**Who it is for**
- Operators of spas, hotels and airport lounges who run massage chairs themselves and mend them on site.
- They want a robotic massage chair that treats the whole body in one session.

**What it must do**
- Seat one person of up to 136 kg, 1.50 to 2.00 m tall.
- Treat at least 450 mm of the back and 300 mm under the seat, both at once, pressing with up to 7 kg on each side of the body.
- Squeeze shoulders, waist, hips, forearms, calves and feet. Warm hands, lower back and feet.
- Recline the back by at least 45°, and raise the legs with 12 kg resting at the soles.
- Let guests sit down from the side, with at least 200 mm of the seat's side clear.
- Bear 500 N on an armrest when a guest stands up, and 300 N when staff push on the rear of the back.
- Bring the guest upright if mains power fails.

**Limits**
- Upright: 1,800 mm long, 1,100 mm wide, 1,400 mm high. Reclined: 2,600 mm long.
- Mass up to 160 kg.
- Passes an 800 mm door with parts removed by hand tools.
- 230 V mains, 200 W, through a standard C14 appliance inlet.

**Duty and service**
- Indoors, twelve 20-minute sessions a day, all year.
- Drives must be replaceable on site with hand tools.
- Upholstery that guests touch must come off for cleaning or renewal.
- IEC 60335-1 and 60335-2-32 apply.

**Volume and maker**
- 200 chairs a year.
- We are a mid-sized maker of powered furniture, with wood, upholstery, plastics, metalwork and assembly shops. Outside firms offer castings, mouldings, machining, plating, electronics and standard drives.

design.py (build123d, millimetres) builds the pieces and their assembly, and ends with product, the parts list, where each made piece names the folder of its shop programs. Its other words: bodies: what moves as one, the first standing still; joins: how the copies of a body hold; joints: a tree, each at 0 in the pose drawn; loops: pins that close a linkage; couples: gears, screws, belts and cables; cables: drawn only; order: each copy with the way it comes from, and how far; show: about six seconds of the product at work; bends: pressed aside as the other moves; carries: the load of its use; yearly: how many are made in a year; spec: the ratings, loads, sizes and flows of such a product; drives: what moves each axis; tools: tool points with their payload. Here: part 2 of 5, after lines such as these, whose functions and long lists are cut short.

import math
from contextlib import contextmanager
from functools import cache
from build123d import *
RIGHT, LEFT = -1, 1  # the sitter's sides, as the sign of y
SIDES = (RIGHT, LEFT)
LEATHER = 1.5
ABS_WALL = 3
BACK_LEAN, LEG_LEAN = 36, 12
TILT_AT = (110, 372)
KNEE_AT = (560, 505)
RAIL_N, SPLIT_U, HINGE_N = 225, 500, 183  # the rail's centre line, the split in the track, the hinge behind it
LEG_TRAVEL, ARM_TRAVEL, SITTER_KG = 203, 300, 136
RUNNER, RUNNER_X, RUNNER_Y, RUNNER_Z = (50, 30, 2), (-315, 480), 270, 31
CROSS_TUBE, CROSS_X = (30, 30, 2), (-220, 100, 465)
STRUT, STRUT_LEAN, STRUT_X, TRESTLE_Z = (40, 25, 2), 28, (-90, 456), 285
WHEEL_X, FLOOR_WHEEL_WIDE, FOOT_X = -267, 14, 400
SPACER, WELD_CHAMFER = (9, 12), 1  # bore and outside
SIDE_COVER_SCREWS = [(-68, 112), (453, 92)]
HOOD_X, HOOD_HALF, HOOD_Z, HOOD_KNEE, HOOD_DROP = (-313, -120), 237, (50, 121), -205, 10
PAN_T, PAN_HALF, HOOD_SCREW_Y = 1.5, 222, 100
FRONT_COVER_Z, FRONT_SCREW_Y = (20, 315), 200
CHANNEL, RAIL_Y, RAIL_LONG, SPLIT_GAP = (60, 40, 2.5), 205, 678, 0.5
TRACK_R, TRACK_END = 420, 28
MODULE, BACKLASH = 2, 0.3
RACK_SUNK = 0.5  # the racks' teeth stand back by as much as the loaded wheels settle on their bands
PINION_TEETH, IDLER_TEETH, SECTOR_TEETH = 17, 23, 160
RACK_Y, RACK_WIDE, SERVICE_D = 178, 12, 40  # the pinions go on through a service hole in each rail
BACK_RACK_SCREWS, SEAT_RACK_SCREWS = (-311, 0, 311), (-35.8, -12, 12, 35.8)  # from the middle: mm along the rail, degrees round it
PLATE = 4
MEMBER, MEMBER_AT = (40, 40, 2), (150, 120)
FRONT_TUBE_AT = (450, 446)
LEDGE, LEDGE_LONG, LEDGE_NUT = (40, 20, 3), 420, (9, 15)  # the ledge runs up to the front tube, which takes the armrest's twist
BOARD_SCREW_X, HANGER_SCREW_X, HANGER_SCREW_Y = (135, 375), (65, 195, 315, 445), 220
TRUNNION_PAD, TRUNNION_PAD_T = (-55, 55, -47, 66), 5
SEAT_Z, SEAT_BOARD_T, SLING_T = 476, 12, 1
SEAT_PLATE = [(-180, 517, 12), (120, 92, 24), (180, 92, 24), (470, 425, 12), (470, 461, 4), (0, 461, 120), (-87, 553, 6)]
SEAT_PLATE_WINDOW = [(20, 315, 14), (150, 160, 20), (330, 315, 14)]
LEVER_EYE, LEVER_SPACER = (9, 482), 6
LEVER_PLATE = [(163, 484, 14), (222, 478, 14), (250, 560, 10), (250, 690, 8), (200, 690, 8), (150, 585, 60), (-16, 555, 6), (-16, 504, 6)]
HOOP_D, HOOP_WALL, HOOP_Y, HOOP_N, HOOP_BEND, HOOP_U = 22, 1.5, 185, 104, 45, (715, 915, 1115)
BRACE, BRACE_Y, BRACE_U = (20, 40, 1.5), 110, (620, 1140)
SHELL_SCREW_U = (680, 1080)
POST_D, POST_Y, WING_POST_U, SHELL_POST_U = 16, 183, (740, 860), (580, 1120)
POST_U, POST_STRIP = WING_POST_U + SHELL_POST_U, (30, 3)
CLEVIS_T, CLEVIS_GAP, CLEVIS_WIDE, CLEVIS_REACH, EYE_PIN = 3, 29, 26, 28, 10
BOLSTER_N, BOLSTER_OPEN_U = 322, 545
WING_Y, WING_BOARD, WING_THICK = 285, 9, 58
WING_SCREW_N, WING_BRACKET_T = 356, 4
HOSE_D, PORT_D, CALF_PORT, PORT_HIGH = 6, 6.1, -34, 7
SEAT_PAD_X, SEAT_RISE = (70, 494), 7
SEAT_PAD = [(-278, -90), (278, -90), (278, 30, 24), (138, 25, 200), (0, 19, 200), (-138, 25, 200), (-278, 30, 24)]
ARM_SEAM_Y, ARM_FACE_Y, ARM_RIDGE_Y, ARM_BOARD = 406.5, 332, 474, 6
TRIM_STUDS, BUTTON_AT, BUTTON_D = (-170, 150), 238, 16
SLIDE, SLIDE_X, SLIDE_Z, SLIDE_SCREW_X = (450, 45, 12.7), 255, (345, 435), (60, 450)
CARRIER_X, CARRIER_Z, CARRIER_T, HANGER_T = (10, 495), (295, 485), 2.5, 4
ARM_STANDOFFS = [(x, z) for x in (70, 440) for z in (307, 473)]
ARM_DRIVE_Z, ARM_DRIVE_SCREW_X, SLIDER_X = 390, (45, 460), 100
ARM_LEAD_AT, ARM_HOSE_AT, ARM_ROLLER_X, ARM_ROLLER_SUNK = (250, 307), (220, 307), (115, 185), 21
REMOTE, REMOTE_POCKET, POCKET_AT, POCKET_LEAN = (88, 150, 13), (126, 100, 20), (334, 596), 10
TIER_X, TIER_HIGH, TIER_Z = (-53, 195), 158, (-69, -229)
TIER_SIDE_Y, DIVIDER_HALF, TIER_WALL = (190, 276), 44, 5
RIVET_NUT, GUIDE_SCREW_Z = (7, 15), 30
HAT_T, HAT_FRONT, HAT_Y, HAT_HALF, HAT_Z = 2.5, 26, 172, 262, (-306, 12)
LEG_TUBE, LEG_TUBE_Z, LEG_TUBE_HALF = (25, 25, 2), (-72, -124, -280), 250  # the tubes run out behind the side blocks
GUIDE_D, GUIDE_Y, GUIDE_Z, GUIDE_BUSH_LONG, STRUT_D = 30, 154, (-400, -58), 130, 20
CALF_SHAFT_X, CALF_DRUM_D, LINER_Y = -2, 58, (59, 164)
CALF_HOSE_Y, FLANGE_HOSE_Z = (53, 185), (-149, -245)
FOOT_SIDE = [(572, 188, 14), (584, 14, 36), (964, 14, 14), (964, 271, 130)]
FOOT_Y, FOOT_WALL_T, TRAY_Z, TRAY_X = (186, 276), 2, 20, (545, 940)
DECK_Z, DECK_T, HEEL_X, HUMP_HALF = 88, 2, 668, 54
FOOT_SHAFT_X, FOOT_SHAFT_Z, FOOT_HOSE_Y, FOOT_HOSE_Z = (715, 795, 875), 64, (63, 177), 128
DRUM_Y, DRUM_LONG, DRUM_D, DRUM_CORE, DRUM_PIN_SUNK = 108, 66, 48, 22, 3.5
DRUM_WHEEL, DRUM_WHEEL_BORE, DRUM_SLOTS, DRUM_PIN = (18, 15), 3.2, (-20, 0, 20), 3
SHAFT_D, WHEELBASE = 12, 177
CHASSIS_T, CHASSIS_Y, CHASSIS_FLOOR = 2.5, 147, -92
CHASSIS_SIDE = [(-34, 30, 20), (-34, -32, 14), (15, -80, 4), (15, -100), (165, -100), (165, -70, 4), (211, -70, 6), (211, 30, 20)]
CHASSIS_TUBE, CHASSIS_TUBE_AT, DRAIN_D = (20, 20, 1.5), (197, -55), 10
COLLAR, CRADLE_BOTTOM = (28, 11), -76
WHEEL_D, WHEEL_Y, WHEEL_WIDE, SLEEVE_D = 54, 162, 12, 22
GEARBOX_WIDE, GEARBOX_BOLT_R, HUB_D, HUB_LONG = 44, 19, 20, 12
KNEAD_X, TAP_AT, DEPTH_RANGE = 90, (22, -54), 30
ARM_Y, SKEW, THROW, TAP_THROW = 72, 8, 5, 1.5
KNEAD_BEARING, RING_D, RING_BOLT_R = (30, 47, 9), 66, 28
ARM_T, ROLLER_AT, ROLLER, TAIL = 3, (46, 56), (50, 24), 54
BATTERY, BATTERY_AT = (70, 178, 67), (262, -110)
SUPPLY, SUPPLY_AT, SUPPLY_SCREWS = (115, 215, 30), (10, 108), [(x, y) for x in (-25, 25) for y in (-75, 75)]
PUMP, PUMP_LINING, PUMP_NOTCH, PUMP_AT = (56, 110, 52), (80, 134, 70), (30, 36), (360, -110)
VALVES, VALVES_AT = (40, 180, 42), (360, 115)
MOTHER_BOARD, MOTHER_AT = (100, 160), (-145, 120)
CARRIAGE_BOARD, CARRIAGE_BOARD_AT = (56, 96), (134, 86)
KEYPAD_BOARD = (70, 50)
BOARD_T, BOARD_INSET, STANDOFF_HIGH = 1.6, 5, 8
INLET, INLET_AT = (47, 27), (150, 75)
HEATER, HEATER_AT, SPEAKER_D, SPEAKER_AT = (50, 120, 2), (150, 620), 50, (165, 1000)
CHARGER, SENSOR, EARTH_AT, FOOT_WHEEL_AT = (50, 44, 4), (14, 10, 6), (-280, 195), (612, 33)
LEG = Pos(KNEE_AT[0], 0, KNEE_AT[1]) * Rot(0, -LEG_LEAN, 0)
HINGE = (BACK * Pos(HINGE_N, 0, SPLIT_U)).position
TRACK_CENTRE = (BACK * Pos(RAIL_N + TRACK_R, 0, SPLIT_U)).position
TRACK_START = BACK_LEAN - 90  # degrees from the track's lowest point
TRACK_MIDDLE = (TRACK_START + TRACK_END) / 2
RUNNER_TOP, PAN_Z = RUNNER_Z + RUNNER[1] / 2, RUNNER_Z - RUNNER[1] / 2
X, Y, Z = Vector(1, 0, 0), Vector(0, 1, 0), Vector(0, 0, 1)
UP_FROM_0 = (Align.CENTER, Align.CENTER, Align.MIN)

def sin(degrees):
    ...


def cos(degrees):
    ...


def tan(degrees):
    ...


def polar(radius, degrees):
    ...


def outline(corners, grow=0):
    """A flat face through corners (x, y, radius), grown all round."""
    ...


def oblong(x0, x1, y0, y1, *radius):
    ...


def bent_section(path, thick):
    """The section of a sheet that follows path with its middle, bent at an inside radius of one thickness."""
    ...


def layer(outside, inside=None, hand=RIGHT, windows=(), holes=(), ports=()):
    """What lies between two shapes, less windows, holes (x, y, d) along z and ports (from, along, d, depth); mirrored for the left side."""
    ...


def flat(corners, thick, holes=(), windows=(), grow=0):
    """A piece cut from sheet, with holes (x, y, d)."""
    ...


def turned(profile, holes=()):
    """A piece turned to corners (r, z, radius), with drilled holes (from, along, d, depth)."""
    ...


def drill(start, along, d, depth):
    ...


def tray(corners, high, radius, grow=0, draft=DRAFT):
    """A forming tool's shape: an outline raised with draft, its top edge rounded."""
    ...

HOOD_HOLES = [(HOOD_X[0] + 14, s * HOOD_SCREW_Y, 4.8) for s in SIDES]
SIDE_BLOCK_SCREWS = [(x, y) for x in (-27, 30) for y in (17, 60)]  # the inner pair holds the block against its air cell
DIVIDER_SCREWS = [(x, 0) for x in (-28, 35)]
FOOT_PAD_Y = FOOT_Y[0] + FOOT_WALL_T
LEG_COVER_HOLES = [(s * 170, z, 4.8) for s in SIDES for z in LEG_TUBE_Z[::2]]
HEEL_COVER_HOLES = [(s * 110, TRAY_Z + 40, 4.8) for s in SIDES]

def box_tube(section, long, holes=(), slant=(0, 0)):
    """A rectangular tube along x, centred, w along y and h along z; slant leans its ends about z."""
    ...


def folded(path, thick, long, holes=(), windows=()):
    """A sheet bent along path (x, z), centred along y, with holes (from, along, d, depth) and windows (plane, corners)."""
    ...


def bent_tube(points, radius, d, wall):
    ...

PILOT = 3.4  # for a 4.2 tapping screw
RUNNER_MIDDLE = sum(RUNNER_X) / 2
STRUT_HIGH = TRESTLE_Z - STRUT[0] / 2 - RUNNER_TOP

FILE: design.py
FRONT_STRUT = Location(Plane((STRUT_X[1], 0, RUNNER_TOP + STRUT_HIGH / 2), x_dir=Z, z_dir=Y))
REAR_STRUT = Location(Plane((STRUT_X[0] + STRUT_HIGH / 2 * tan(STRUT_LEAN), 0, RUNNER_TOP + STRUT_HIGH / 2), x_dir=(sin(STRUT_LEAN), 0, cos(STRUT_LEAN)), z_dir=Y))
TRESTLE_X = (STRUT_X[0] + (TRESTLE_Z - RUNNER_TOP) * tan(STRUT_LEAN) - STRUT[0] / 2 / cos(STRUT_LEAN), STRUT_X[1] + STRUT[0] / 2)
TILT_LUG_Y = RUNNER_Y - STRUT[1] / 2 - PLATE
BUSH = (12, 14, 5.8, 20, 0.9)  # bore, outside, length, flange and its thickness


def make_base_runner():
    return box_tube(RUNNER, RUNNER_X[1] - RUNNER_X[0], [((WHEEL_X - RUNNER_MIDDLE, -25, 0), Y, SPACER[1] + 0.2, 50), ((FOOT_X - RUNNER_MIDDLE, 0, 15), -Z, SPACER[1] + 0.2, 30)])


def make_wheel_spacer():
    """It keeps the bolt from crushing the runner. Its chamfers take the welds, which are ground flush."""
    (bore, r), long = (d / 2 for d in SPACER), RUNNER[0]
    return turned([(bore, 0), (r - WELD_CHAMFER, 0), (r, WELD_CHAMFER), (r, long - WELD_CHAMFER), (r - WELD_CHAMFER, long), (bore, long)])


def make_foot_spacer():
    return ring(*SPACER, RUNNER[1])


def make_base_cross_tube():
    return box_tube(CROSS_TUBE, 2 * RUNNER_Y - RUNNER[0], [((s * FRONT_SCREW_Y, -15, 0), Y, PILOT, 5) for s in SIDES])


def cover_pilot(strut, screw):
    return [((strut.inverse() * Pos(screw[0], -STRUT[1] / 2, screw[1])).position, Z, PILOT, STRUT[1])]


def make_front_strut():
    return box_tube(STRUT, STRUT_HIGH, cover_pilot(FRONT_STRUT, SIDE_COVER_SCREWS[1]))


def make_rear_strut():
    return box_tube(STRUT, STRUT_HIGH / cos(STRUT_LEAN), cover_pilot(REAR_STRUT, SIDE_COVER_SCREWS[0]), (STRUT_LEAN, STRUT_LEAN))


def make_trestle_top():
    return box_tube(STRUT, TRESTLE_X[1] - TRESTLE_X[0], slant=(STRUT_LEAN, 0))


def make_tilt_lug():
    x, z = TILT_AT
    return flat([(x - 70, TRESTLE_Z - 15, 5), (x + 70, TRESTLE_Z - 15, 5), (x + 12, z + 20, 14), (x - 12, z + 20, 14)], PLATE, [(x, z, BUSH[1])])


def board_holes(board, at=(0, 0)):
    return [(at[0] + a * (board[0] / 2 - BOARD_INSET), at[1] + b * (board[1] / 2 - BOARD_INSET)) for a in SIDES for b in SIDES]


STRAP_T, STRAP_FOOT, CLINCH_HOLE = 1.5, 20, 4.2


def strap_screws(size, at):
    return [(at[0], at[1] + s * (size[1] / 2 + STRAP_FOOT - 7)) for s in SIDES]


SUPPLY_HOLES = [(SUPPLY_AT[0] + x, SUPPLY_AT[1] + y) for x, y in SUPPLY_SCREWS]
VALVE_HOLES = [(VALVES_AT[0], VALVES_AT[1] + s * 70) for s in SIDES]
BATTERY_STOPS = [(BATTERY_AT[0] + s * (BATTERY[0] + CLINCH_HOLE + 0.4) / 2, BATTERY_AT[1] + 40 * s) for s in SIDES]
STRAP_HOLES = strap_screws(BATTERY, BATTERY_AT) + strap_screws(PUMP_LINING, PUMP_AT)


def make_floor_pan():
    floor, rear, top = PAN_Z - PAN_T / 2, HOOD_X[0] + PAN_T / 2, HOOD_Z[1] - PAN_T / 2
    holes = [([*SUPPLY_HOLES, *VALVE_HOLES, EARTH_AT], 4.5), (STRAP_HOLES, PILOT), (board_holes(MOTHER_BOARD, MOTHER_AT) + BATTERY_STOPS, CLINCH_HOLE)]
    holes = [((x, y, PAN_Z), -Z, d, PAN_T) for places, d in holes for x, y in places] + [((x, y, HOOD_Z[1]), -Z, PILOT, PAN_T) for x, y, _ in HOOD_HOLES]
    inlet = oblong(INLET_AT[0] - INLET[0] / 2, INLET_AT[0] + INLET[0] / 2, INLET_AT[1] - INLET[1] / 2, INLET_AT[1] + INLET[1] / 2, 1)  # IEC 60320 C14 with switch and fuse
    vents = [oblong(y - 3, y + 3, 50, 100, 2.5) for y in range(30, 101, 14)]
    return folded([(RUNNER_X[1], floor), (rear, floor), (rear, top), (rear + 25, top)], PAN_T, 2 * PAN_HALF, holes, [(Plane.YZ.offset(rear), w) for w in [inlet, *vents]])


def strap(size, wide):
    half, foot, top = size[1] / 2 + STRAP_T / 2, size[1] / 2 + STRAP_FOOT, size[2] + STRAP_T / 2
    path = [(-foot, STRAP_T / 2), (-half, STRAP_T / 2), (-half, top), (half, top), (half, STRAP_T / 2), (foot, STRAP_T / 2)]
    return folded(path, STRAP_T, wide, [((y, 0, 0), Z, 4.8, STRAP_T) for _, y in strap_screws(size, (0, 0))])


def make_battery_strap():
    return strap(BATTERY, 40)


def make_pump_cover():
    return strap(PUMP_LINING, PUMP_LINING[0])


@cache
def pump_lining_form(inside):
    w, d, h = PUMP if inside else PUMP_LINING
    return tray(oblong(-w / 2, w / 2, -d / 2, d / 2, 5), h, 4, draft=0)


def pump_room():
    """With a notch for the hose and the lead."""
    return pump_lining_form(True).fuse(Solid.make_box(PUMP_LINING[0], *PUMP_NOTCH).translate(Y * -PUMP_NOTCH[0] / 2)).solid()


def make_pump_lining():
    return layer(pump_lining_form(False), pump_room())


def make_clevis():
    """Its back lies on z = 0."""
    half = CLEVIS_GAP / 2 + CLEVIS_T / 2
    top = CLEVIS_REACH + CLEVIS_WIDE / 2
    with BuildPart() as clevis:
        add(folded([(-half, top), (-half, CLEVIS_T / 2), (half, CLEVIS_T / 2), (half, top)], CLEVIS_T, CLEVIS_WIDE, [((-30, 0, CLEVIS_REACH), X, EYE_PIN + 0.3, 60)]))
        fillet(clevis.edges().filter_by(Axis.X).group_by(Axis.Z)[-1], CLEVIS_WIDE / 2 - 1)
    return clevis.part


def make_seat_plate():
    return flat(SEAT_PLATE, PLATE, [(HINGE.X, HINGE.Z, 10.2), (TRACK_CENTRE.X, TRACK_CENTRE.Z - TRACK_R, SERVICE_D)], [SEAT_PLATE_WINDOW])


TRUNNION_Y = RAIL_Y + PLATE + TRUNNION_PAD_T
TRUNNION_LONG = TILT_LUG_Y - 1 - TRUNNION_Y


def make_trunnion_pad():
    """It spreads the trunnion's moment over the seat plate."""
    return flat(oblong(*TRUNNION_PAD, 12), TRUNNION_PAD_T)


def make_trunnion():
    return turned([(0, 0), (15, 0), (15, TRUNNION_LONG - 1), (14, TRUNNION_LONG), (5, TRUNNION_LONG), (5, TRUNNION_LONG - 18), (4.25, TRUNNION_LONG - 18), (4.25, TRUNNION_LONG - 24), (0, TRUNNION_LONG - 26.5)])


def make_seat_member():
    return box_tube(MEMBER, 2 * RAIL_Y)


def make_frame_cross_tube():
    return box_tube(CROSS_TUBE, 2 * RAIL_Y)


def make_seat_ledge():
    """The left one; turned end for end, it is the right one."""
    return box_tube(LEDGE, LEDGE_LONG, [((x - SLIDE_X, y - LEDGE_Y, LEDGE[1] / 2), -Z, LEDGE_NUT[0], 5) for x, y in LEDGE_SCREWS])


def make_knee_lug():
    root, knee = Vector(FRONT_TUBE_AT[0] + CROSS_TUBE[0] / 2, FRONT_TUBE_AT[1]), Vector(*KNEE_AT)
    way = (knee - root).normalized()
    tips = [knee + way * 14 + Z.cross(way) * 14 * s for s in SIDES]
    return flat([(root.X, root.Y - 12), *((p.X, p.Y, 13) for p in tips), (root.X, root.Y + 11)], PLATE, [(*KNEE_AT, BUSH[1])])


LEDGE_Y = RAIL_Y + PLATE + LEDGE[0] / 2
BOARD_SCREWS, HANGER_SCREWS = [(x, LEDGE_Y) for x in BOARD_SCREW_X], [(x, HANGER_SCREW_Y) for x in HANGER_SCREW_X]
LEDGE_SCREWS = BOARD_SCREWS + HANGER_SCREWS
BOARD_X = (SEAT_PAD_X[0] + 10, SEAT_PAD_X[1] - 22)


def make_seat_board():
    (rear, front), half = BOARD_X, SEAT_PAD[1][0]
    holes = [(x, y, 6.6) for x, y in BOARD_SCREWS] + [(x, y, 12) for x, y in HANGER_SCREWS[1:]]
    side = [(front, half, 10), (rear, half, 10), (rear, 135, 10), (front - 85, 135, 30)]
    return flat(side + [(x, -y, r) for x, y, r in side[::-1]], SEAT_BOARD_T, [(x, s * y, d) for x, y, d in holes for s in SIDES])


def make_seat_sling():
    """Strong cloth across the board's opening: it carries the sitter, and the rollers work through it."""
    half = HANGER_SCREW_Y - 10
    return flat(oblong(*BOARD_X, -half, half, 10), SLING_T)


def make_lever_spacer():
    return flat(oblong(RAIL_N - 25, RAIL_N + 25, 565, 690, 3), LEVER_SPACER)


def make_lever_plate():
    return flat(LEVER_PLATE, PLATE, [(HINGE_N, SPLIT_U, BUSH[1])])


def make_lever_tube():
    return box_tube(MEMBER, 2 * (RAIL_Y + LEVER_SPACER))


HOOP_PATH = [(-HOOP_Y, RAIL_N - CHANNEL[0] / 2), (-HOOP_Y, HOOP_N), (HOOP_Y, HOOP_N), (HOOP_Y, RAIL_N - CHANNEL[0] / 2)]


def make_back_hoop():
    return bent_tube(HOOP_PATH, HOOP_BEND, HOOP_D, HOOP_WALL)


def make_back_brace():
    return box_tube(BRACE, BRACE_U[1] - BRACE_U[0], [((u - sum(BRACE_U) / 2, 0, -BRACE[1] / 2), Z, PILOT, 4) for u in SHELL_SCREW_U])


POST_N = RAIL_N + CHANNEL[0] / 2 + POST_STRIP[1]
POST_LONG = BOLSTER_N - LEATHER - ABS_WALL - POST_N


def make_post_strip():
    """It spreads the posts' moment along the rail's thin flange."""
    wide, thick = POST_STRIP
    return flat(oblong(min(POST_U) - wide / 2, max(POST_U) + wide / 2, -wide / 2, wide / 2, 3), thick)


def make_bolster_post():
    r = POST_D / 2
    return turned([(0, 0), (r, 0), (r, POST_LONG - 0.5), (r - 0.5, POST_LONG), (2.5, POST_LONG), (2.5, POST_LONG - 12), (2.1, POST_LONG - 12), (2.1, POST_LONG - 16), (0, POST_LONG - 17.25)])


WASHER = 1.6


def make_wing_bracket():
    """Its slots let the shoulder wing be set to the sitter's height."""
    t, pitch = WING_BRACKET_T, WING_POST_U[1] - WING_POST_U[0]
    screw = WING_SCREW_N - BOLSTER_N + LEATHER - WASHER
    slots = [(Plane.XY, oblong(POST_Y - 2.8, POST_Y + 2.8, s * pitch / 2 - 12, s * pitch / 2 + 12, 2.7)) for s in SIDES]
    return folded([(POST_Y - 16, t / 2), (WING_Y - t / 2, t / 2), (WING_Y - t / 2, screw + 14)], t, pitch + 50, [((WING_Y, s * pitch / 2, screw), -X, 5.5, t) for s in SIDES], slots)


# ---------------------------------------------------------------- Track and gears: module 2, 20 degrees


TRACK_SPAN = TRACK_END - TRACK_START
PINION_R = MODULE * PINION_TEETH / 2
RACK_BACK = CHANNEL[0] / 2 - CHANNEL[2]
RACK_SCREW_Z = RAIL_Y - RACK_Y - RACK_WIDE / 2  # from the channel's back
TOOTH = math.pi * MODULE


def channel_section(middle):
    high, wide, t = CHANNEL
    return outline([(middle + x, z) for x, z in ((-high / 2, 0), (high / 2, 0), (high / 2, wide), (high / 2 - t, wide), (high / 2 - t, t), (t - high / 2, t), (t - high / 2, wide), (-high / 2, wide))])


def make_back_rail():
    """Along x, open toward z."""
    with BuildPart() as rail:
        extrude(Plane.YZ * channel_section(0), RAIL_LONG / 2, both=True)
        for x in BACK_RACK_SCREWS:
            add(drill((x, CHANNEL[0] / 2, RACK_SCREW_Z), -Y, 3.4, 4), mode=Mode.SUBTRACT)
        Hole(SERVICE_D / 2)
    return rail.part


def round_track(angle, radius, z):
    return Vector(*polar(radius, angle), z), Vector(*polar(-1, angle))


def make_seat_rail():
    with BuildPart() as rail:
        revolve(Rot(0, 0, -TRACK_SPAN / 2) * (Plane.XZ * channel_section(TRACK_R)), Axis.Z, TRACK_SPAN)
        for angle in SEAT_RACK_SCREWS:
            add(drill(*round_track(angle, TRACK_R + CHANNEL[0] / 2 + 0.1, RACK_SCREW_Z), 3.4, 4), mode=Mode.SUBTRACT)
        with Locations([polar(TRACK_R, s * TRACK_MIDDLE) for s in SIDES]):
            Hole(SERVICE_D / 2)
    return rail.part


def rack_flank(depth):
    """Half the width of a rack's gap, depth below the pitch line."""
    return TOOTH / 4 + BACKLASH / 4 - depth * tan(20)


RACK_PHASE = -math.radians(TRACK_SPAN / 2) * (TRACK_R + PINION_R) % TOOTH - SPLIT_GAP  # the first gap, in step with the seat's rack
RACK_GAPS = [RACK_PHASE + k * TOOTH for k in range(int(RAIL_LONG / TOOTH))]


def make_back_rack():
    """Along x from its lower end, which lies in a gap; y is its pitch line's way up."""
    base = PINION_R - RACK_BACK
    teeth = [(x + s * rack_flank(d), -d - RACK_SUNK) for x in RACK_GAPS for s, d in ((-1, -MODULE), (-1, 1.25 * MODULE), (1, 1.25 * MODULE), (1, -MODULE))]
    with BuildPart() as rack:
        extrude(outline([(0, base), (0, -1.25 * MODULE - RACK_SUNK), *teeth[2:], (RAIL_LONG, MODULE - RACK_SUNK), (RAIL_LONG, base)]), RACK_WIDE)
        for y in BACK_RACK_SCREWS:
            add(drill((RAIL_LONG / 2 + y, base, RACK_WIDE / 2), Y, 2.3, 7.1), mode=Mode.SUBTRACT)
    return rack.part


def make_seat_rack():
    pitch_r, back = TRACK_R + PINION_R, TRACK_R + RACK_BACK
    count = int(math.radians(TRACK_SPAN / 2) * pitch_r / TOOTH - 0.5)
    teeth = [polar(pitch_r + RACK_SUNK + d, math.degrees((k * TOOTH + s * rack_flank(d)) / pitch_r)) for k in range(-count, count + 1) for s, d in ((-1, -MODULE), (-1, 1.25 * MODULE), (1, 1.25 * MODULE), (1, -MODULE))]
    tip, foot = math.degrees(((count + 1) * TOOTH - rack_flank(-MODULE)) / pitch_r), (rack_flank(0) - RACK_PHASE - SPLIT_GAP) / tan(20)  # the last flank, which faces the split
    ends = [[polar(pitch_r + RACK_SUNK - MODULE, s * tip), polar(pitch_r + RACK_SUNK + foot, s * TRACK_SPAN / 2), polar(back, s * TRACK_SPAN / 2)] for s in SIDES]
    with BuildPart() as rack:
        with BuildSketch():
            with BuildLine():
                Polyline(*ends[0][::-1], *teeth, *ends[1])
                CenterArc((0, 0), back, -TRACK_SPAN / 2, TRACK_SPAN)
            make_face()
        extrude(amount=RACK_WIDE)
        for angle in SEAT_RACK_SCREWS:
            add(drill(*round_track(angle, back + 0.1, RACK_WIDE / 2), 2.3, 7.2), mode=Mode.SUBTRACT)
    return rack.part


def tooth_half(teeth, radius):
    """Half an involute tooth's angle at that radius."""
    base = MODULE * teeth / 2 * cos(20)
    pressure = math.acos(min(base / radius, 1))
    return math.degrees((TOOTH / 4 - BACKLASH / 4) / (MODULE * teeth / 2) + tan(20) - math.radians(20) - math.tan(pressure) + pressure)


def gear(teeth, wide):
    """A wheel with a tooth along x."""
    pitch = MODULE * teeth / 2
    root, base, tip = pitch - 1.25 * MODULE, pitch * cos(20), pitch + MODULE
    edges = []
    for k in range(teeth):
        flanks = [[polar(r, 360 * k / teeth + s * tooth_half(teeth, r)) for r in (root, base, pitch, tip)] for s in SIDES]
        for flank in flanks:
            edges += [Edge.make_line(*flank[:2]), Edge.make_three_point_arc(*flank[1:])]
        edges += [Edge.make_line(flanks[0][3], flanks[1][3]), Edge.make_line(flanks[1][0], polar(root, 360 * (k + 1) / teeth - tooth_half(teeth, root)))]
    return Solid.extrude(Face(Wire(edges)), Z * wide)


PINION_LONG, PINION_PIN_Z, CROSS_PIN = 21, 16.5, 4


def cross_hole(z, d=SHAFT_D, angle=0, hole=CROSS_PIN):
    return Vector(*polar(d / 2, angle), z), Vector(*polar(-1, angle)), hole, d


def make_pinion():
    with BuildPart() as pinion:
        add(gear(PINION_TEETH, RACK_WIDE))
        Cylinder(HUB_D / 2 + 1, PINION_LONG, align=UP_FROM_0)
        Hole(SHAFT_D / 2)
        add(drill(*cross_hole(PINION_PIN_Z, HUB_D + 2)), mode=Mode.SUBTRACT)
    return pinion.part


IDLER_WIDE = 11.6


def make_idler():
    with BuildPart() as idler:
        add(gear(IDLER_TEETH, IDLER_WIDE))
        Hole(4.05)
    return idler.part


# ---------------------------------------------------------------- Carriage


def make_carriage_chassis():
    """A tray whose walls carry the wheels and two motors. A hole in each wall drains the cross tube when it is plated."""
    wall, floor = CHASSIS_Y + CHASSIS_T / 2, CHASSIS_FLOOR - CHASSIS_T / 2
    with BuildPart() as chassis:
        extrude(Plane.YZ * bent_section([(-wall, 40), (-wall, floor), (wall, floor), (wall, 40)], CHASSIS_T), 250, both=True)
        extrude(Plane.XZ * outline(CHASSIS_SIDE), 200, both=True, mode=Mode.INTERSECT)
        for x in (0, WHEELBASE):
            add(drill((x, -200, 0), Y, 18.2, 400), mode=Mode.SUBTRACT)
        add(drill((CHASSIS_TUBE_AT[0], -200, CHASSIS_TUBE_AT[1]), Y, DRAIN_D, 400), mode=Mode.SUBTRACT)
        for x, side in ((0, 1), (WHEELBASE, -1)):
            add([drill((x + s * GEARBOX_BOLT_R, side * CHASSIS_Y, 0), Y * side, 5.5, CHASSIS_T) for s in SIDES], mode=Mode.SUBTRACT)
        add([drill((x, y, CHASSIS_FLOOR), -Z, CLINCH_HOLE, CHASSIS_T) for x, y in board_holes(CARRIAGE_BOARD, CARRIAGE_BOARD_AT)], mode=Mode.SUBTRACT)
        extrude(Plane.XY.offset(floor) * outline(oblong(45, 135, -120, -45, 12)), 3, both=True, mode=Mode.SUBTRACT)
    return chassis.part


def make_chassis_cross_tube():
    """It ties the walls together, and carries the depth lug."""
    return box_tube(CHASSIS_TUBE, 2 * CHASSIS_Y)


def make_depth_lug():
    """It bears the depth shaft beside its pinion."""
    root, boss = Vector(CHASSIS_TUBE_AT[0], CHASSIS_TUBE_AT[1] + CHASSIS_TUBE[1] / 2), Vector(WHEELBASE, 0)
    way = (boss - root).normalized()
    tips = [boss + way * 14 + Z.cross(way) * 14 * s for s in SIDES]
    return flat([(root.X + 7.5, root.Y), *((p.X, p.Y, 12) for p in tips), (root.X - 7.5, root.Y)], PLATE, [(WHEELBASE, 0, BUSH[1])])


SLEEVE_SHOULDER = WHEEL_Y - CHASSIS_Y - CHASSIS_T
SLEEVE_END = RACK_Y - 0.7 - CHASSIS_Y - CHASSIS_T
SLEEVE_CLIP_Z = SLEEVE_SHOULDER + WHEEL_WIDE + 0.4


def make_wheel_sleeve():
    r, clip = SLEEVE_D / 2 - 0.03, SLEEVE_CLIP_Z
    return turned([(8, -2), (9, -2), (9, 0), (13, 0), (13, SLEEVE_SHOULDER), (r, SLEEVE_SHOULDER), (r, clip), (10.5, clip), (10.5, clip + 1.3), (r, clip + 1.3), (r, SLEEVE_END - 0.4), (r - 0.4, SLEEVE_END), (8, SLEEVE_END)])


BAND_Z = 7.5


def make_guide_wheel():
    """Its flange bears on the channel's edge; a rubber band lies in its groove."""
    r = WHEEL_D / 2
    return turned([(SLEEVE_D / 2, 0), (r + 4, 0), (r + 4, 2.5), (r, 2.5), (r, BAND_Z - 1.8), (r - 2.5, BAND_Z - 1.8), (r - 2.5, BAND_Z + 1.8), (r, BAND_Z + 1.8), (r, WHEEL_WIDE - 0.6), (r - 0.6, WHEEL_WIDE), (SLEEVE_D / 2, WHEEL_WIDE)])


SHAFT_R = SHAFT_D / 2 - 0.02
HUB_PIN = GEARBOX_WIDE / 2 + HUB_LONG / 2 + 2  # from a gearbox's middle to its cross pin
WALL_MOTOR_Y = CHASSIS_Y - GEARBOX_WIDE / 2
CRADLE_Y = GEARBOX_WIDE / 2 + PLATE
COLLAR_Y = CRADLE_Y + 1.1


def shaft(z0, z1, holes, grooves=()):
    """A 12 mm shaft with lead-ins, and grooves for DIN 6799 clips."""
    steps = [p for z in grooves for p in ((SHAFT_R, z), (4.5, z), (4.5, z + 1.15), (SHAFT_R, z + 1.15))]
    return turned([(0, z0), (SHAFT_R - 0.5, z0), (SHAFT_R, z0 + 0.5), *steps, (SHAFT_R, z1 - 0.5), (SHAFT_R - 0.5, z1), (0, z1)], holes)


def make_travel_shaft():
    end = RACK_Y + PINION_LONG
    return shaft(-end, end, [cross_hole(z) for z in (-RACK_Y - PINION_PIN_Z, WALL_MOTOR_Y - HUB_PIN, RACK_Y + PINION_PIN_Z)])


DEPTH_PINION_Y = -GEARBOX_WIDE / 2 - 0.5
DEPTH_LUG_Y = DEPTH_PINION_Y - PINION_LONG - 2.5


def make_depth_shaft():
    return shaft(-CHASSIS_Y + 1, DEPTH_PINION_Y, [cross_hole(z) for z in (HUB_PIN - WALL_MOTOR_Y, DEPTH_PINION_Y - PINION_PIN_Z)])


ELEMENT_PIN = 12  # out from the bearing's middle


def make_kneading_shaft():
    return shaft(-ARM_Y - 21, ARM_Y + 21, [cross_hole(z) for z in (-ARM_Y - ELEMENT_PIN, -HUB_PIN, ARM_Y + ELEMENT_PIN)])


BALL_WIDE = 12
ARM_FACE = KNEAD_BEARING[2] / 2 + ARM_T
TAP_END = ARM_Y + ARM_FACE
LINK_LONG = math.hypot(KNEAD_X + THROW + (ARM_FACE + BALL_WIDE / 2) * sin(SKEW) - TAP_AT[0], (ARM_FACE + BALL_WIDE / 2) * (1 - cos(SKEW)), TAP_AT[1] - TAP_THROW + TAIL)


def make_tapping_shaft():
    """Both ends are tapped off centre, for the links' balls."""
    ends = [((TAP_THROW, 0, s * TAP_END), Z * -s, d, deep) for s in SIDES for d, deep in ((5, 11), (4.2, 15))]
    return shaft(-TAP_END, TAP_END, [cross_hole(-HUB_PIN), *ends])


def make_cradle_plate():
    """It pivots on the travel shaft; its toothed edge is the depth sector."""
    pitch = MODULE * SECTOR_TEETH / 2
    root, tip, step = pitch - 1.25 * MODULE, pitch + MODULE, 360 / SECTOR_TEETH
    teeth = [polar(r, k * step + s * tooth_half(SECTOR_TEETH, r)) for k in range(-int(DEPTH_RANGE / step) - 1, 3) for s, r in ((-1, root), (-1, tip), (1, tip), (1, root))]
    corners = [(-18, 18, 16), (-12, CRADLE_BOTTOM, 10), (100, CRADLE_BOTTOM, 30), *teeth, (KNEAD_X + 20, 23, 40)]
    holes = [(0, 0, BUSH[1])] + [(x + dx, z, d) for x, z in ((KNEAD_X, 0), TAP_AT) for dx, d in ((0, HUB_D + 4), (-GEARBOX_BOLT_R, 5.5), (GEARBOX_BOLT_R, 5.5))]
    return flat(corners, PLATE, holes, [[(68, -32, 6), (68, -62, 6), (122, -62, 6), (138, -26, 6)]])

ELEMENT_SHAFT = Location(Plane((-THROW * cos(SKEW), 0, -THROW * sin(SKEW)), x_dir=Y, z_dir=(-sin(SKEW), 0, cos(SKEW))))  # the kneading shaft, seen from a drive element


def make_drive_element():
    """The shaft runs through it off centre, at 82 degrees to its faces."""
    r, half = KNEAD_BEARING[0] / 2 + 0.005, KNEAD_BEARING[2] / 2
    axis = Plane(ELEMENT_SHAFT)
    holes = [(axis.origin - axis.z_dir * 10, axis.z_dir, SHAFT_D, 32), (axis.origin + axis.z_dir * ELEMENT_PIN - Y * 17, Y, CROSS_PIN, 34)]
    return turned([(0, -half - 3.7), (r - 0.5, -half - 3.7), (r, -half - 3.2), (r, -half - 1.6), (14.3, -half - 1.6), (14.3, -half), (r, -half), (r, half), (17.5, half), (17.5, 17.5), (17, 18), (0, 18)], holes)


RING_BOLTS = [polar(RING_BOLT_R, a) for a in (90, 210, 330)]
RING_BORE, RING_SEAT = 43, KNEAD_BEARING[1] - 0.02  # N7


def make_bearing_ring():
    half, seat, r = KNEAD_BEARING[2] / 2, RING_SEAT / 2, RING_D / 2
    return turned([(RING_BORE / 2, -half - 2.5), (r, -half - 2.5), (r, half), (seat + 0.5, half), (seat, half - 0.5), (seat, -half), (RING_BORE / 2, -half)], [((x, y, half), -Z, 4, 12) for x, y in RING_BOLTS])


def make_massage_arm():
    x, y = ROLLER_AT
    side = [(9, -TAIL - 10, 8), (13, -36, 20), (42, -14, 30), (34, 24, 20), (x + 17, y + 2, 11), (x - 3, y + 17, 11)]
    corners = side + [(0, 30, 26)] + [(-a, b, r) for a, b, r in side[::-1]]
    return flat(corners, ARM_T, [(0, 0, RING_BORE), (0, -TAIL, 5.1), (x, y, 6.2), (-x, y, 6.2), *((a, b, 4.5) for a, b in RING_BOLTS)])


def make_massage_roller():
    r, wide = ROLLER[0] / 2, ROLLER[1]
    return turned([(4.05, 0), (r, 0, 7), (r, wide, 7), (4.05, wide)])


# ---------------------------------------------------------------- Leg frame and foot frame


HAT_BACK = TIER_X[0] - HAT_T
GUIDE_X = HAT_BACK + GUIDE_D / 2
CALF_DRUM_WINDOWS = [oblong(s * DRUM_Y - 36, s * DRUM_Y + 36, TIER_Z[1] - 33, TIER_Z[1] + 33, 6) for s in SIDES]
CALF_MOTOR_Y, GROMMET_HOLE = -50, 9
HAT_HOSES = [(HAT_FRONT, CALF_HOSE_Y[0], z + CALF_PORT) for z in TIER_Z] + [(TIER_X[0], CALF_HOSE_Y[1], z) for z in FLANGE_HOSE_Z]


def make_leg_plate():
    """A hat section: its flanges carry the side blocks, its top the dividers, its walls the knee hinge and the calf shaft."""
    back, front, wall = TIER_X[0] - HAT_T / 2, HAT_FRONT - HAT_T / 2, HAT_Y - HAT_T / 2
    with BuildPart() as hat:
        extrude(Plane.XY.offset(HAT_Z[0]) * bent_section([(back, -HAT_HALF), (back, -wall), (front, -wall), (front, wall), (back, wall), (back, HAT_HALF)], HAT_T), HAT_Z[1] - HAT_Z[0])
        holes = [((0, -180, 0), Y, 10.2, 360), ((CALF_SHAFT_X, -180, TIER_Z[1]), Y, BUSH[1], 360)]
        holes += [((CALF_SHAFT_X, 160, TIER_Z[1] + s * GEARBOX_BOLT_R), Y, 10, 15) for s in SIDES]  # for the driver
        for z in TIER_Z:
            holes += [((TIER_X[0], s * (TIER_SIDE_Y[0] + y), z + x), -X, 5.5, HAT_T) for s in SIDES for x, y in SIDE_BLOCK_SCREWS]
            holes += [((HAT_FRONT, 0, z + x), -X, 5.5, HAT_T) for x, _ in DIVIDER_SCREWS]
        holes += [((x, s * y, z), -X, GROMMET_HOLE, HAT_T) for s in SIDES for x, y, z in HAT_HOSES]
        add([drill(*hole) for hole in holes], mode=Mode.SUBTRACT)
        for window in CALF_DRUM_WINDOWS:
            extrude(Plane.YZ.offset(front) * outline(window), HAT_T, both=True, mode=Mode.SUBTRACT)
    return hat.part


def make_leg_cross_tube():
    return box_tube(LEG_TUBE, 2 * LEG_TUBE_HALF, [((x, 0, LEG_TUBE[1] / 2), -Z, PILOT, 4) for x, _, _ in LEG_COVER_HOLES[::2]])


def make_guide_tube():
    return turned(oblong(GUIDE_D / 2 - 2, GUIDE_D / 2, 0, GUIDE_Z[1] - GUIDE_Z[0]), [((GUIDE_D / 2, 0, GUIDE_SCREW_Z), -X, 5, 4)])


def make_guide_bush():
    bore, r = STRUT_D / 2 + 0.15, GUIDE_D / 2 - 2 + 0.04
    return turned([(bore + 0.6, -3), (GUIDE_D / 2, -3), (GUIDE_D / 2, 0), (r, 0), (r, GUIDE_BUSH_LONG - 1), (r - 1, GUIDE_BUSH_LONG), (bore, GUIDE_BUSH_LONG), (bore, -2.4)], [((GUIDE_D / 2, 0, GUIDE_SCREW_Z), -X, 5.2, 7)])


def motor_plate(corners):
    return flat(corners, 3, [(0, 0, HUB_D + 4), *((s * GEARBOX_BOLT_R, 0, 5.5) for s in SIDES)])


def make_calf_motor_plate():
    return motor_plate([(-30, -20, 5), (30, -20, 5), (30, HAT_FRONT - HAT_T - CALF_SHAFT_X), (-30, HAT_FRONT - HAT_T - CALF_SHAFT_X)])


def make_foot_motor_plate():
    low = FOOT_SHAFT_Z - TRAY_Z - FOOT_WALL_T
    return motor_plate([(-30, -low), (30, -low), (30, 20, 5), (-30, 20, 5)])


def leg_level(x, z):
    """Where the line x of the leg unit reaches the height z."""
    return (LEG * Pos(x, 0, (z - KNEE_AT[1] - x * sin(LEG_LEAN)) / cos(LEG_LEAN))).position


TRAY_TOP = TRAY_Z + FOOT_WALL_T
STRUT_HEEL, STRUT_TOP = leg_level(GUIDE_X, TRAY_TOP + STRUT_D / 2), (LEG * Pos(GUIDE_X, 0, GUIDE_Z[1] - 4)).position
FOOT_STRUT_PATH, FOOT_STRUT_BEND = [(STRUT_TOP.X, STRUT_TOP.Z), (STRUT_HEEL.X, STRUT_HEEL.Z), (TRAY_X[1] - 15, STRUT_HEEL.Z)], 50
IDLER_X = [(a + b) / 2 for a, b in zip(FOOT_SHAFT_X, FOOT_SHAFT_X[1:])]


def make_foot_strut():
    return bent_tube(FOOT_STRUT_PATH, FOOT_STRUT_BEND, STRUT_D, 2)


def make_foot_tray():
    t, (rear, front) = FOOT_WALL_T, TRAY_X
    path = [(rear + t / 2, TRAY_Z + 52), (rear + t / 2, TRAY_Z + t / 2), (front - t / 2, TRAY_Z + t / 2), (front - t / 2, DECK_Z - DECK_T)]
    windows = [(Plane.XY.offset(TRAY_Z), oblong(FOOT_SHAFT_X[0] - 30, FOOT_SHAFT_X[2] + 30, s * 88 - 48, s * 88 + 48, 10)) for s in SIDES]
    windows += [(Plane.XY.offset(TRAY_Z), oblong(FOOT_WHEEL_AT[0] - 33, FOOT_WHEEL_AT[0] + 33, s * FOOT_Y[0] - 15, s * FOOT_Y[0] + 15, 3)) for s in SIDES]
    return folded(path, t, 2 * FOOT_Y[0], [((rear, y, z), X, PILOT, t) for y, z, _ in HEEL_COVER_HOLES], windows)


def make_foot_wall():
    holes = [(x, FOOT_SHAFT_Z, BUSH[1]) for x in FOOT_SHAFT_X] + [(x, FOOT_SHAFT_Z, 6.2) for x in IDLER_X] + [(*FOOT_WHEEL_AT, 6.2)] + [(FOOT_SHAFT_X[1] + s * GEARBOX_BOLT_R, FOOT_SHAFT_Z, 10) for s in SIDES]
    return flat(FOOT_SIDE, FOOT_WALL_T, holes, grow=-0.5)


def make_foot_deck():
    t = DECK_T
    windows = [oblong(FOOT_SHAFT_X[0] - 32, FOOT_SHAFT_X[2] + 32, s * DRUM_Y - 36, s * DRUM_Y + 36, 4) for s in SIDES] + [oblong(FOOT_SHAFT_X[0] - 28, FOOT_SHAFT_X[1] + 36, -38, 40, 4)]
    holes = [((HEEL_X, s * y, FOOT_HOSE_Z), -X, GROMMET_HOLE, t) for s in SIDES for y in FOOT_HOSE_Y]
    return folded([(HEEL_X - t / 2, 200), (HEEL_X - t / 2, DECK_Z - t / 2), (TRAY_X[1], DECK_Z - t / 2)], t, 2 * FOOT_Y[0], holes, [(Plane.XY.offset(DECK_Z), w) for w in windows])


FOOT_PINION_Y = -FOOT_PAD_Y - 1.5
DRUM_PIN_ANGLE = 45


def make_foot_shaft():
    holes = [cross_hole(z) for z in (FOOT_PINION_Y - PINION_PIN_Z, -DRUM_Y, -HUB_PIN, DRUM_Y)]
    return shaft(FOOT_PINION_Y - PINION_LONG, FOOT_PAD_Y + 6, holes, (FOOT_PAD_Y + 1.2,))


def make_calf_shaft():
    return shaft(-HAT_Y - 3, HAT_Y + 3, [cross_hole(z) for z in (-DRUM_Y, CALF_MOTOR_Y + HUB_PIN, DRUM_Y)])


DRUM_ROWS = [DRUM_PIN_ANGLE + 90 * k for k in range(4)]


def drum(d):
    """A spool: four pins along it carry six small wheels in its three grooves."""
    half, slot, core = DRUM_LONG / 2, DRUM_WHEEL[1] / 2 + 0.3, DRUM_CORE
    grooves = [p for z in DRUM_SLOTS for p in ((d / 2, z - slot), (core / 2, z - slot), (core / 2, z + slot), (d / 2, z + slot))]
    pins = [((*polar(d / 2 - DRUM_PIN_SUNK, a), half), -Z, DRUM_PIN, DRUM_LONG) for a in DRUM_ROWS]
    return turned([(SHAFT_D / 2, -half), (d / 2, -half), *grooves, (d / 2, half), (SHAFT_D / 2, half)], [cross_hole(0, core), *pins])


def make_foot_drum():
    return drum(DRUM_D)


def make_calf_drum():
    """Larger, so that its wheels stand 6.5 mm out of the leg plate."""
    return drum(CALF_DRUM_D)


def make_drum_wheel():
    """A barrel, cored out from both faces."""
    r, half = DRUM_WHEEL[0] / 2, DRUM_WHEEL[1] / 2
    side = [(r, 1), (r - 1.6, half, 0.8), (r - 3.2, half), (r - 3.4, 1.2, 0.8), (3.6, 1.2, 0.8), (3.4, half), (DRUM_WHEEL_BORE / 2, half)]
    return turned(side + [(x, -z, *radius) for x, z, *radius in side[::-1]])


# ---------------------------------------------------------------- Armrest runners, remote and boards


CARRIER_Y = ARM_FACE_Y + LEATHER - CARRIER_T
HANGER_Y = CARRIER_Y - SLIDE[2]
HANGER_TOP = SEAT_Z - SEAT_BOARD_T
SLIDER_SCREW_X = (SLIDER_X - 10, SLIDER_X + 10)


def make_arm_hanger():
    """The same for both sides"""
    t = HANGER_T
    holes = [((HANGER_Y, x - SLIDE_X, z), -X, 5.5, t) for x in SLIDE_SCREW_X for z in SLIDE_Z]
    holes += [((HANGER_Y, s * (x - SLIDE_X), ARM_DRIVE_Z), -X, 5.5, t) for x in SLIDER_SCREW_X for s in SIDES]
    holes += [((y, x - SLIDE_X, HANGER_TOP), -Z, 6.6, t) for x, y in LEDGE_SCREWS]
    window = oblong(SLIDER_SCREW_X[1] + 25 - SLIDE_X, SLIDE_X - SLIDER_SCREW_X[1] - 25, ARM_DRIVE_Z - 22, ARM_DRIVE_Z + 22, 10)
    return folded([(LEDGE_Y - 17, HANGER_TOP - t / 2), (HANGER_Y - t / 2, HANGER_TOP - t / 2), (HANGER_Y - t / 2, SLIDE_Z[0] - 25)], t, SLIDE[0], holes, [(Plane.YZ.offset(HANGER_Y), window)])


def make_arm_carrier():
    holes = [*ARM_STANDOFFS, *((x, z) for x in SLIDE_SCREW_X for z in SLIDE_Z), *((x, ARM_DRIVE_Z) for x in ARM_DRIVE_SCREW_X)]
    slot = oblong(SLIDER_X - 22, SLIDER_X + ARM_TRAVEL + 22, ARM_DRIVE_Z - 7.5, ARM_DRIVE_Z + 7.5, 3)
    return flat(oblong(*CARRIER_X, *CARRIER_Z, 6), CARRIER_T, [(x, z, 5.5) for x, z in holes] + [(*ARM_LEAD_AT, 12), (*ARM_HOSE_AT, GROMMET_HOLE)], [slot])


SCREEN_T, KEY_Y, KEY_D, REMOTE_LEAD, KEYPAD_Y = 2.5, 60, 12, (12, 6), 45


def make_arm_roller():
    """Two waisted rollers in one, without a drive: they knead the forearm as the armrest slides"""
    r, long = ROLLER[0] / 2, 49
    return turned([(4.1, 0), (r, 0, 5), (r, 16, 8), (r - 7, long / 2, 6), (r, long - 16, 8), (r, long, 5), (4.1, long)])


def make_remote_case():
    wide, long, thick = REMOTE
    rim = oblong(-long / 2, long / 2, -wide / 2, wide / 2, 8)
    with BuildPart() as case:
        extrude(outline(rim), thick)
        extrude(Plane.XY.offset(thick) * outline(rim, -2), -SCREEN_T, mode=Mode.SUBTRACT)
        extrude(Plane.XY.offset(thick) * outline(rim, -4), 2 - thick, mode=Mode.SUBTRACT)
        add(drill((long / 2, -REMOTE_LEAD[0], REMOTE_LEAD[1]), -X, 7, 5), mode=Mode.SUBTRACT)
    return case.part


def bare_board(size, holes=True):
    return flat(oblong(-size[0] / 2, size[0] / 2, -size[1] / 2, size[1] / 2), BOARD_T, [(x, y, 3.2) for x, y in board_holes(size)] if holes else [])


def make_mother_board():
    return bare_board(MOTHER_BOARD)


def make_carriage_board():
    return bare_board(CARRIAGE_BOARD)


def make_keypad_board():
    return bare_board(KEYPAD_BOARD, holes=False)


# ---------------------------------------------------------------- Bought parts, simply, to their sizes


def screw(d, long, head, socket=0):
    """head: its corners (r, z), from the rim of its underside up to the axis."""
    with BuildPart() as part:
        add(turned([(0, -long), (0.38 * d, -long), (d / 2, 0.12 * d - long), (d / 2, 0), *head]))
        if socket:
            with BuildSketch(Plane.XY.offset(head[-1][1])):
                RegularPolygon(socket / 2, 6, major_radius=False)
            extrude(amount=-head[-1][1] / 2, mode=Mode.SUBTRACT)
    return part.part


def cap_screw(d, long):
    r, socket = {4: (3.5, 3), 5: (4.25, 4), 8: (6.5, 6), 10: (8, 8)}[d]
    return screw(d, long, [(r, 0), (r, 0.9 * d), (r - 0.1 * d, d), (0, d)], socket)


def button_screw(d, long):
    r, high = {3: 2.85, 4: 3.8, 5: 4.75, 6: 5.25}[d], 0.55 * d
    return screw(d, long, [(r, 0), (r, 0.15 * high), (0.85 * r, 0.55 * high), (0.4 * r, high), (0, high)], 0.6 * d)


def tapping_screw(d, long):
    r, high = 0.95 * d, 0.83 * d
    return turned([(0, -long), (0.1 * d, -long), (d / 2, 0.8 * d - long), (d / 2, 0), (r, 0), (r, 0.58 * high), (0.65 * r, high), (0, high)])


def shoulder_screw(d, long, thread, thread_long, head, high):
    """The shoulder's end lies on z = 0."""
    r = d / 2 - 0.02
    return turned([(0, -thread_long), (thread / 2 - 0.6, -thread_long), (thread / 2, 0.6 - thread_long), (thread / 2, 0), (r, 0), (r, long), (head / 2, long), (head / 2, long + high), (d / 4, long + high), (d / 4, long + high / 2), (0, long + high / 2)])


def hexagon(flats, high, bores):
    with BuildPart() as part:
        with BuildSketch():
            RegularPolygon(flats / 2, 6, major_radius=False)
        extrude(amount=high)
        for hole in bores:
            add(drill(*hole), mode=Mode.SUBTRACT)
    return part.part


def lock_nut(d):
    flats, body, high = {4: (7, 3.2, 5), 5: (8, 4.7, 6.2), 6: (10, 5.2, 7), 8: (13, 6.8, 9.2), 10: (16, 8.4, 11.4)}[d]
    with BuildPart() as nut:
        add(hexagon(flats, body, []))
        Cylinder(0.46 * flats, high, align=UP_FROM_0)
        Hole(d / 2)
    return nut.part


def ring(bore, outside, high, z=0):
    return turned(oblong(bore / 2, outside / 2, z, z + high))


def clip(bore, outside, thick, mouth):
    with BuildPart() as part:
        add(ring(bore, outside, thick))
        Box(outside, mouth, 3 * thick, align=(Align.MIN, Align.CENTER, Align.CENTER), mode=Mode.SUBTRACT)
    return part.part


def pin(d, long):
    return turned([(0, -long / 2), (d / 2 - 0.3, -long / 2), (d / 2, 0.8 - long / 2), (d / 2, long / 2 - 0.8), (d / 2 - 0.3, long / 2), (0, long / 2)])


def block(size, radius=2, holes=()):
    with BuildPart() as part:
        Box(*size, align=UP_FROM_0)
        fillet(part.edges(), radius)
        for hole in holes:
            add(drill(*hole), mode=Mode.SUBTRACT)
    return part.part


def make_flanged_bush():
    bore, outside, long, flange, thick = BUSH
    return turned([(bore / 2 + 0.02, thick - long), (outside / 2 + 0.025, thick - long), (outside / 2 + 0.025, 0), (flange / 2, 0), (flange / 2, thick), (bore / 2 + 0.02, thick)])


def make_rubber_band():
    with BuildPart() as band:
        Torus(WHEEL_D / 2 - 1, 1.5)
    return band.part


def make_floor_wheel():
    return turned([(4.1, 0), (9, 0), (9, 1), (RUNNER_Z, 1, 3), (RUNNER_Z, FLOOR_WHEEL_WIDE - 1, 3), (9, FLOOR_WHEEL_WIDE - 1), (9, FLOOR_WHEEL_WIDE), (4.1, FLOOR_WHEEL_WIDE)])


def make_foot_wheel():
    return turned([(4.1, 0), (RUNNER_Z, 0, 3), (RUNNER_Z, 11.5, 3), (4.1, 11.5)])


def make_rubber_foot():
    return turned([(0, 0), (18, 0, 2), (20, PAN_Z), (4, PAN_Z), (4, PAN_Z + 42), (0, PAN_Z + 42)])


# Linear actuators: the rear eye at the origin with its pin along y, the rod along z, the motor beside the tube along y
POSTURE_ACTUATOR, SLIM_ACTUATOR = (38, 25, 46, 45, 92), (33, 20, 36, 30, 58)  # tube, rod, motor, gearbox height, motor length
SHORT_RETRACTED, LONG_RETRACTED = 320, 370
EYE = (26, 28)


def actuator_case(sizes, retracted):
    tube, rod, motor, gear_high, can = sizes
    low, top = 18, retracted - 42
    with BuildPart() as case:
        with BuildSketch(Plane.XY.offset(low)):
            with Locations((0, motor / 2)):
                SlotCenterToCenter(motor, motor + 5, rotation=90)
        extrude(amount=gear_high)
        fillet(case.edges().group_by(Axis.Z)[0] + case.edges().group_by(Axis.Z)[-1], 2.5)
        add([drill((0, motor, low + gear_high), Z, motor - 4, can), drill((0, 0, low + gear_high), Z, tube, top - low - gear_high), drill((0, 0, top - 14), Z, tube + 3, 14)])
        add(drill((0, -EYE[1] / 2, 0), Y, *EYE))
        Box(18, EYE[1], low + 1, align=UP_FROM_0)
        add([drill((0, -20, 0), Y, EYE_PIN + 0.2, 40), drill((0, 0, low + gear_high - 8), Z, rod + 0.2, retracted)], mode=Mode.SUBTRACT)
    return case.part


def actuator_rod(sizes, retracted):
    """Its eye lies at the origin, on a threaded shank with a hexagon adjuster."""
    with BuildPart() as rod:
        add([drill((0, 0, -30), -Z, sizes[1], retracted - sizes[3] - 44), drill((0, 0, 0), -Z, 16, 31), drill((0, -EYE[1] / 2, 0), Y, *EYE), hexagon(22, 10, []).translate(Z * -29)])
        add(drill((0, -20, 0), Y, EYE_PIN + 0.2, 40), mode=Mode.SUBTRACT)
    return rod.part


def gear_motor_case(sizes):
    """A worm gear motor: the hollow output along z, the motor along x."""
    radius, offset, d, long = sizes
    with BuildPart() as case:
        Cylinder(radius, GEARBOX_WIDE)
        add([drill((4 - radius, -offset, 0), X, 28, 2 * radius), drill((radius + 4, -offset, 0), X, d, long)])
        Hole(HUB_D / 2 + 0.05)
        Cylinder(HUB_D / 2 + 4.05, 12.1, mode=Mode.SUBTRACT)
        add([drill((a * GEARBOX_BOLT_R, 0, b * GEARBOX_WIDE / 2), Z * -b, 5, 12) for a in SIDES for b in SIDES], mode=Mode.SUBTRACT)
    return case.part


def make_gear_motor_hub():
    r, end = HUB_D / 2, GEARBOX_WIDE / 2
    return turned([(SHAFT_D / 2, 0.5 - end), (r, 0.5 - end), (r, -6), (r + 4, -6), (r + 4, 6), (r, 6), (r, end + HUB_LONG), (SHAFT_D / 2, end + HUB_LONG)], [cross_hole(HUB_PIN, HUB_D)])


def make_ball_link():
    with BuildPart() as link:
        add(drill((0, 0, 0), X, 5, LINK_LONG))
        with Locations((0, 0), (LINK_LONG, 0)):
            Cylinder(9, 5.2)
            Sphere(5.55, mode=Mode.SUBTRACT)
    return link.part


def make_link_ball():
    with BuildPart() as ball:
        Sphere(5.5)
        Cylinder(3.75, BALL_WIDE)
        Hole(2.55)
    return ball.part


def make_slide_rail():
    """Along x; its back lies on z = 0."""
    long, high, thick = SLIDE
    half = [(high / 2, 0), (high / 2, thick - 1.5), (high / 2 - 6, thick - 1.5), (high / 2 - 6, thick - 3.5), (high / 2 - 3, thick - 3.5), (high / 2 - 3, 3)]
    with BuildPart() as rail:
        extrude(Plane.YZ * outline(half + [(-y, z) for y, z in half[::-1]]), long / 2, both=True)
        add([drill((x - SLIDE_X, 0, 0), Z, 5, 3) for x in SLIDE_SCREW_X], mode=Mode.SUBTRACT)
    return rail.part


def make_slide_runner():
    long, high, thick = SLIDE
    half = [(high / 2 - 3.1, 3.1), (high / 2 - 3.1, thick - 3.6), (high / 2 - 6.5, thick - 3.6), (high / 2 - 6.5, thick)]
    with BuildPart() as runner:
        extrude(Plane.YZ * outline(half + [(-y, z) for y, z in half[::-1]]), long / 2, both=True)
        extrude(Plane.YZ * outline(oblong(-13, 13, 0, thick - 4)), long, both=True, mode=Mode.SUBTRACT)
        add([drill((x - SLIDE_X, 0, thick), -Z, 5, 4) for x in SLIDE_SCREW_X], mode=Mode.SUBTRACT)
    return runner.part


def make_arm_drive_case():
    """A lead screw in a slotted rail along x, which lies on z = 0, with the motor folded back over it."""
    x0, x1 = ARM_DRIVE_SCREW_X[0] - 14, ARM_DRIVE_SCREW_X[1] + 14
    with BuildPart() as case:
        extrude(outline(oblong(x0, x1, -15, 15)), 28)
        extrude(outline(oblong(x0, x0 + 34, -20, 20, 4)), 70)
        add(drill((x0 + 34, 0, 49), X, 38, 70))
        slot = (SLIDER_X - 21, SLIDER_X + ARM_TRAVEL + 21)
        extrude(outline(oblong(*slot, -6.3, 6.3)), 4, mode=Mode.SUBTRACT)
        extrude(Plane.XY.offset(3) * outline(oblong(*slot, -12, 12)), 22, mode=Mode.SUBTRACT)
        add([drill((x, 0, 0), Z, 5, 12) for x in ARM_DRIVE_SCREW_X], mode=Mode.SUBTRACT)
    return case.part


def make_arm_drive_slider():
    foot = -CARRIER_T - SLIDE[2]
    with BuildPart() as slider:
        extrude(Plane.XY.offset(3.1) * outline(oblong(SLIDER_X - 18, SLIDER_X + 18, -11.9, 11.9)), 21.8)
        extrude(Plane.XY.offset(foot) * outline(oblong(SLIDER_X - 18, SLIDER_X + 18, -6, 6)), 4 - foot)
        add([drill((x, 0, foot), Z, 5, 12) for x in SLIDER_SCREW_X], mode=Mode.SUBTRACT)
    return slider.part


def make_arm_button():
    return turned([(0, -28), (BUTTON_D / 2, -28), (BUTTON_D / 2, 0), (11, 0), (11, 1), (9, 2.5), (7, 2.5), (7, 1.5), (6.5, 1.5), (6.5, 3), (0, 3.5)])


def make_remote_screen():
    wide, long, _ = REMOTE
    with BuildPart() as screen:
        extrude(outline(oblong(-wide / 2, wide / 2, -long / 2, long / 2, 8), -2.1), SCREEN_T)
        with BuildSketch(Plane.XY.offset(SCREEN_T)):
            with Locations((0, -10)):
                Rectangle(wide - 16, long - 44)
        extrude(amount=-0.3, mode=Mode.SUBTRACT)
        with Locations((0, KEY_Y)):
            Hole(KEY_D / 2 + 0.1)
    return screen.part


def make_remote_key():
    """Its skirt lies under the screen, at z = 0; its stem stands on the switch."""
    r = KEY_D / 2
    return turned([(0, -1.8), (1.5, -1.8), (1.5, -1), (r + 2, -1), (r + 2, 0), (r, 0), (r, SCREEN_T + 0.5, 0.8), (0, SCREEN_T + 0.5)])


def grommet(bore, hole, wall, flange, high):
    """Its flange stands on z = 0."""
    return turned([(bore / 2, -wall), (hole / 2, -wall), (hole / 2, 0), (flange / 2, 0), (flange / 2 - 0.5, high), (bore / 2, high)])


SPOUT_HIGH, SPOUT_LONG = 5.5, 12


def make_air_spout():
    """An elbow whose stem goes through a cell's back at z = 0; the hose goes on along x."""
    with BuildPart() as spout:
        add([drill((0, 0, -4), Z, HOSE_D, 6), drill((0, 0, 2), Z, 8, 7), drill((0, 0, SPOUT_HIGH), X, 4.4, SPOUT_LONG)])
        add([drill((0, 0, -4), Z, 3.4, SPOUT_HIGH + 6), drill((0, 0, SPOUT_HIGH), X, 3, SPOUT_LONG)], mode=Mode.SUBTRACT)
    return spout.part


CLAMP_HIGH = 7.5


def make_harness_clamp():
    """The harness runs through it along x."""
    with BuildPart() as clamp:
        extrude(outline(oblong(-10, 10, -9, 9, 2)), 2)
        extrude(Plane.YZ * outline([(-5, 1), (5, 1), (5, CLAMP_HIGH + 5, 4.5), (-5, CLAMP_HIGH + 5, 4.5)]), 4, both=True)
        add(drill((-10, 0, CLAMP_HIGH), X, 7, 20), mode=Mode.SUBTRACT)
    return clamp.part


def make_mains_inlet():
    with BuildPart() as inlet:
        add([flat(oblong(-INLET[0] / 2, INLET[0] / 2, -INLET[1] / 2, INLET[1] / 2, 1), 2.5, grow=2), flat(oblong(-INLET[0] / 2, INLET[0] / 2, -INLET[1] / 2, INLET[1] / 2, 1), 26).translate(Z * -26)])
        extrude(Plane.XY.offset(2.5) * outline([(-22, -12), (-8, -12), (-3, -7), (-3, 7), (-8, 12), (-22, 12)]), -18, mode=Mode.SUBTRACT)
        extrude(outline(oblong(10, 21, -9, 9, 1)), 6)
        extrude(Plane.YZ * outline([(s * (INLET[1] / 2 + out), -PAN_T - z) for s, out, z in ((-1, 0.5, 0.05), (1, 0.5, 0.05), (1, -0.1, 4), (-1, -0.1, 4))]), 8, both=True)  # its two barbs
    return inlet.part


def make_clinch_standoff():
    return turned([(1.5, 0), (2.1, 0), (2.1, STANDOFF_HIGH), (1.5, STANDOFF_HIGH)])


def make_speaker():
    r = SPEAKER_D / 2
    return turned([(r, 0), (r, -2), (12, -9), (12, -17), (0, -17), (0, -5), (8, -6), (r - 4, 0)])


# ---------------------------------------------------------------- Where each copy goes, in the order of assembly

PLACES, BODIES, JOINS, ORDER = {}, {"base": []}, [], [[]]
JOINTS, LOOPS, COUPLES, DRIVES, SPOUTS = [], [], [], [], {}
NAME = {RIGHT: "Right", LEFT: "Left"}


def xyz(vector):
    return [round(v, 4) + 0 for v in Vector(vector)]


def way(frame, direction):
    return (frame * Pos(Vector(direction))).position - frame.position
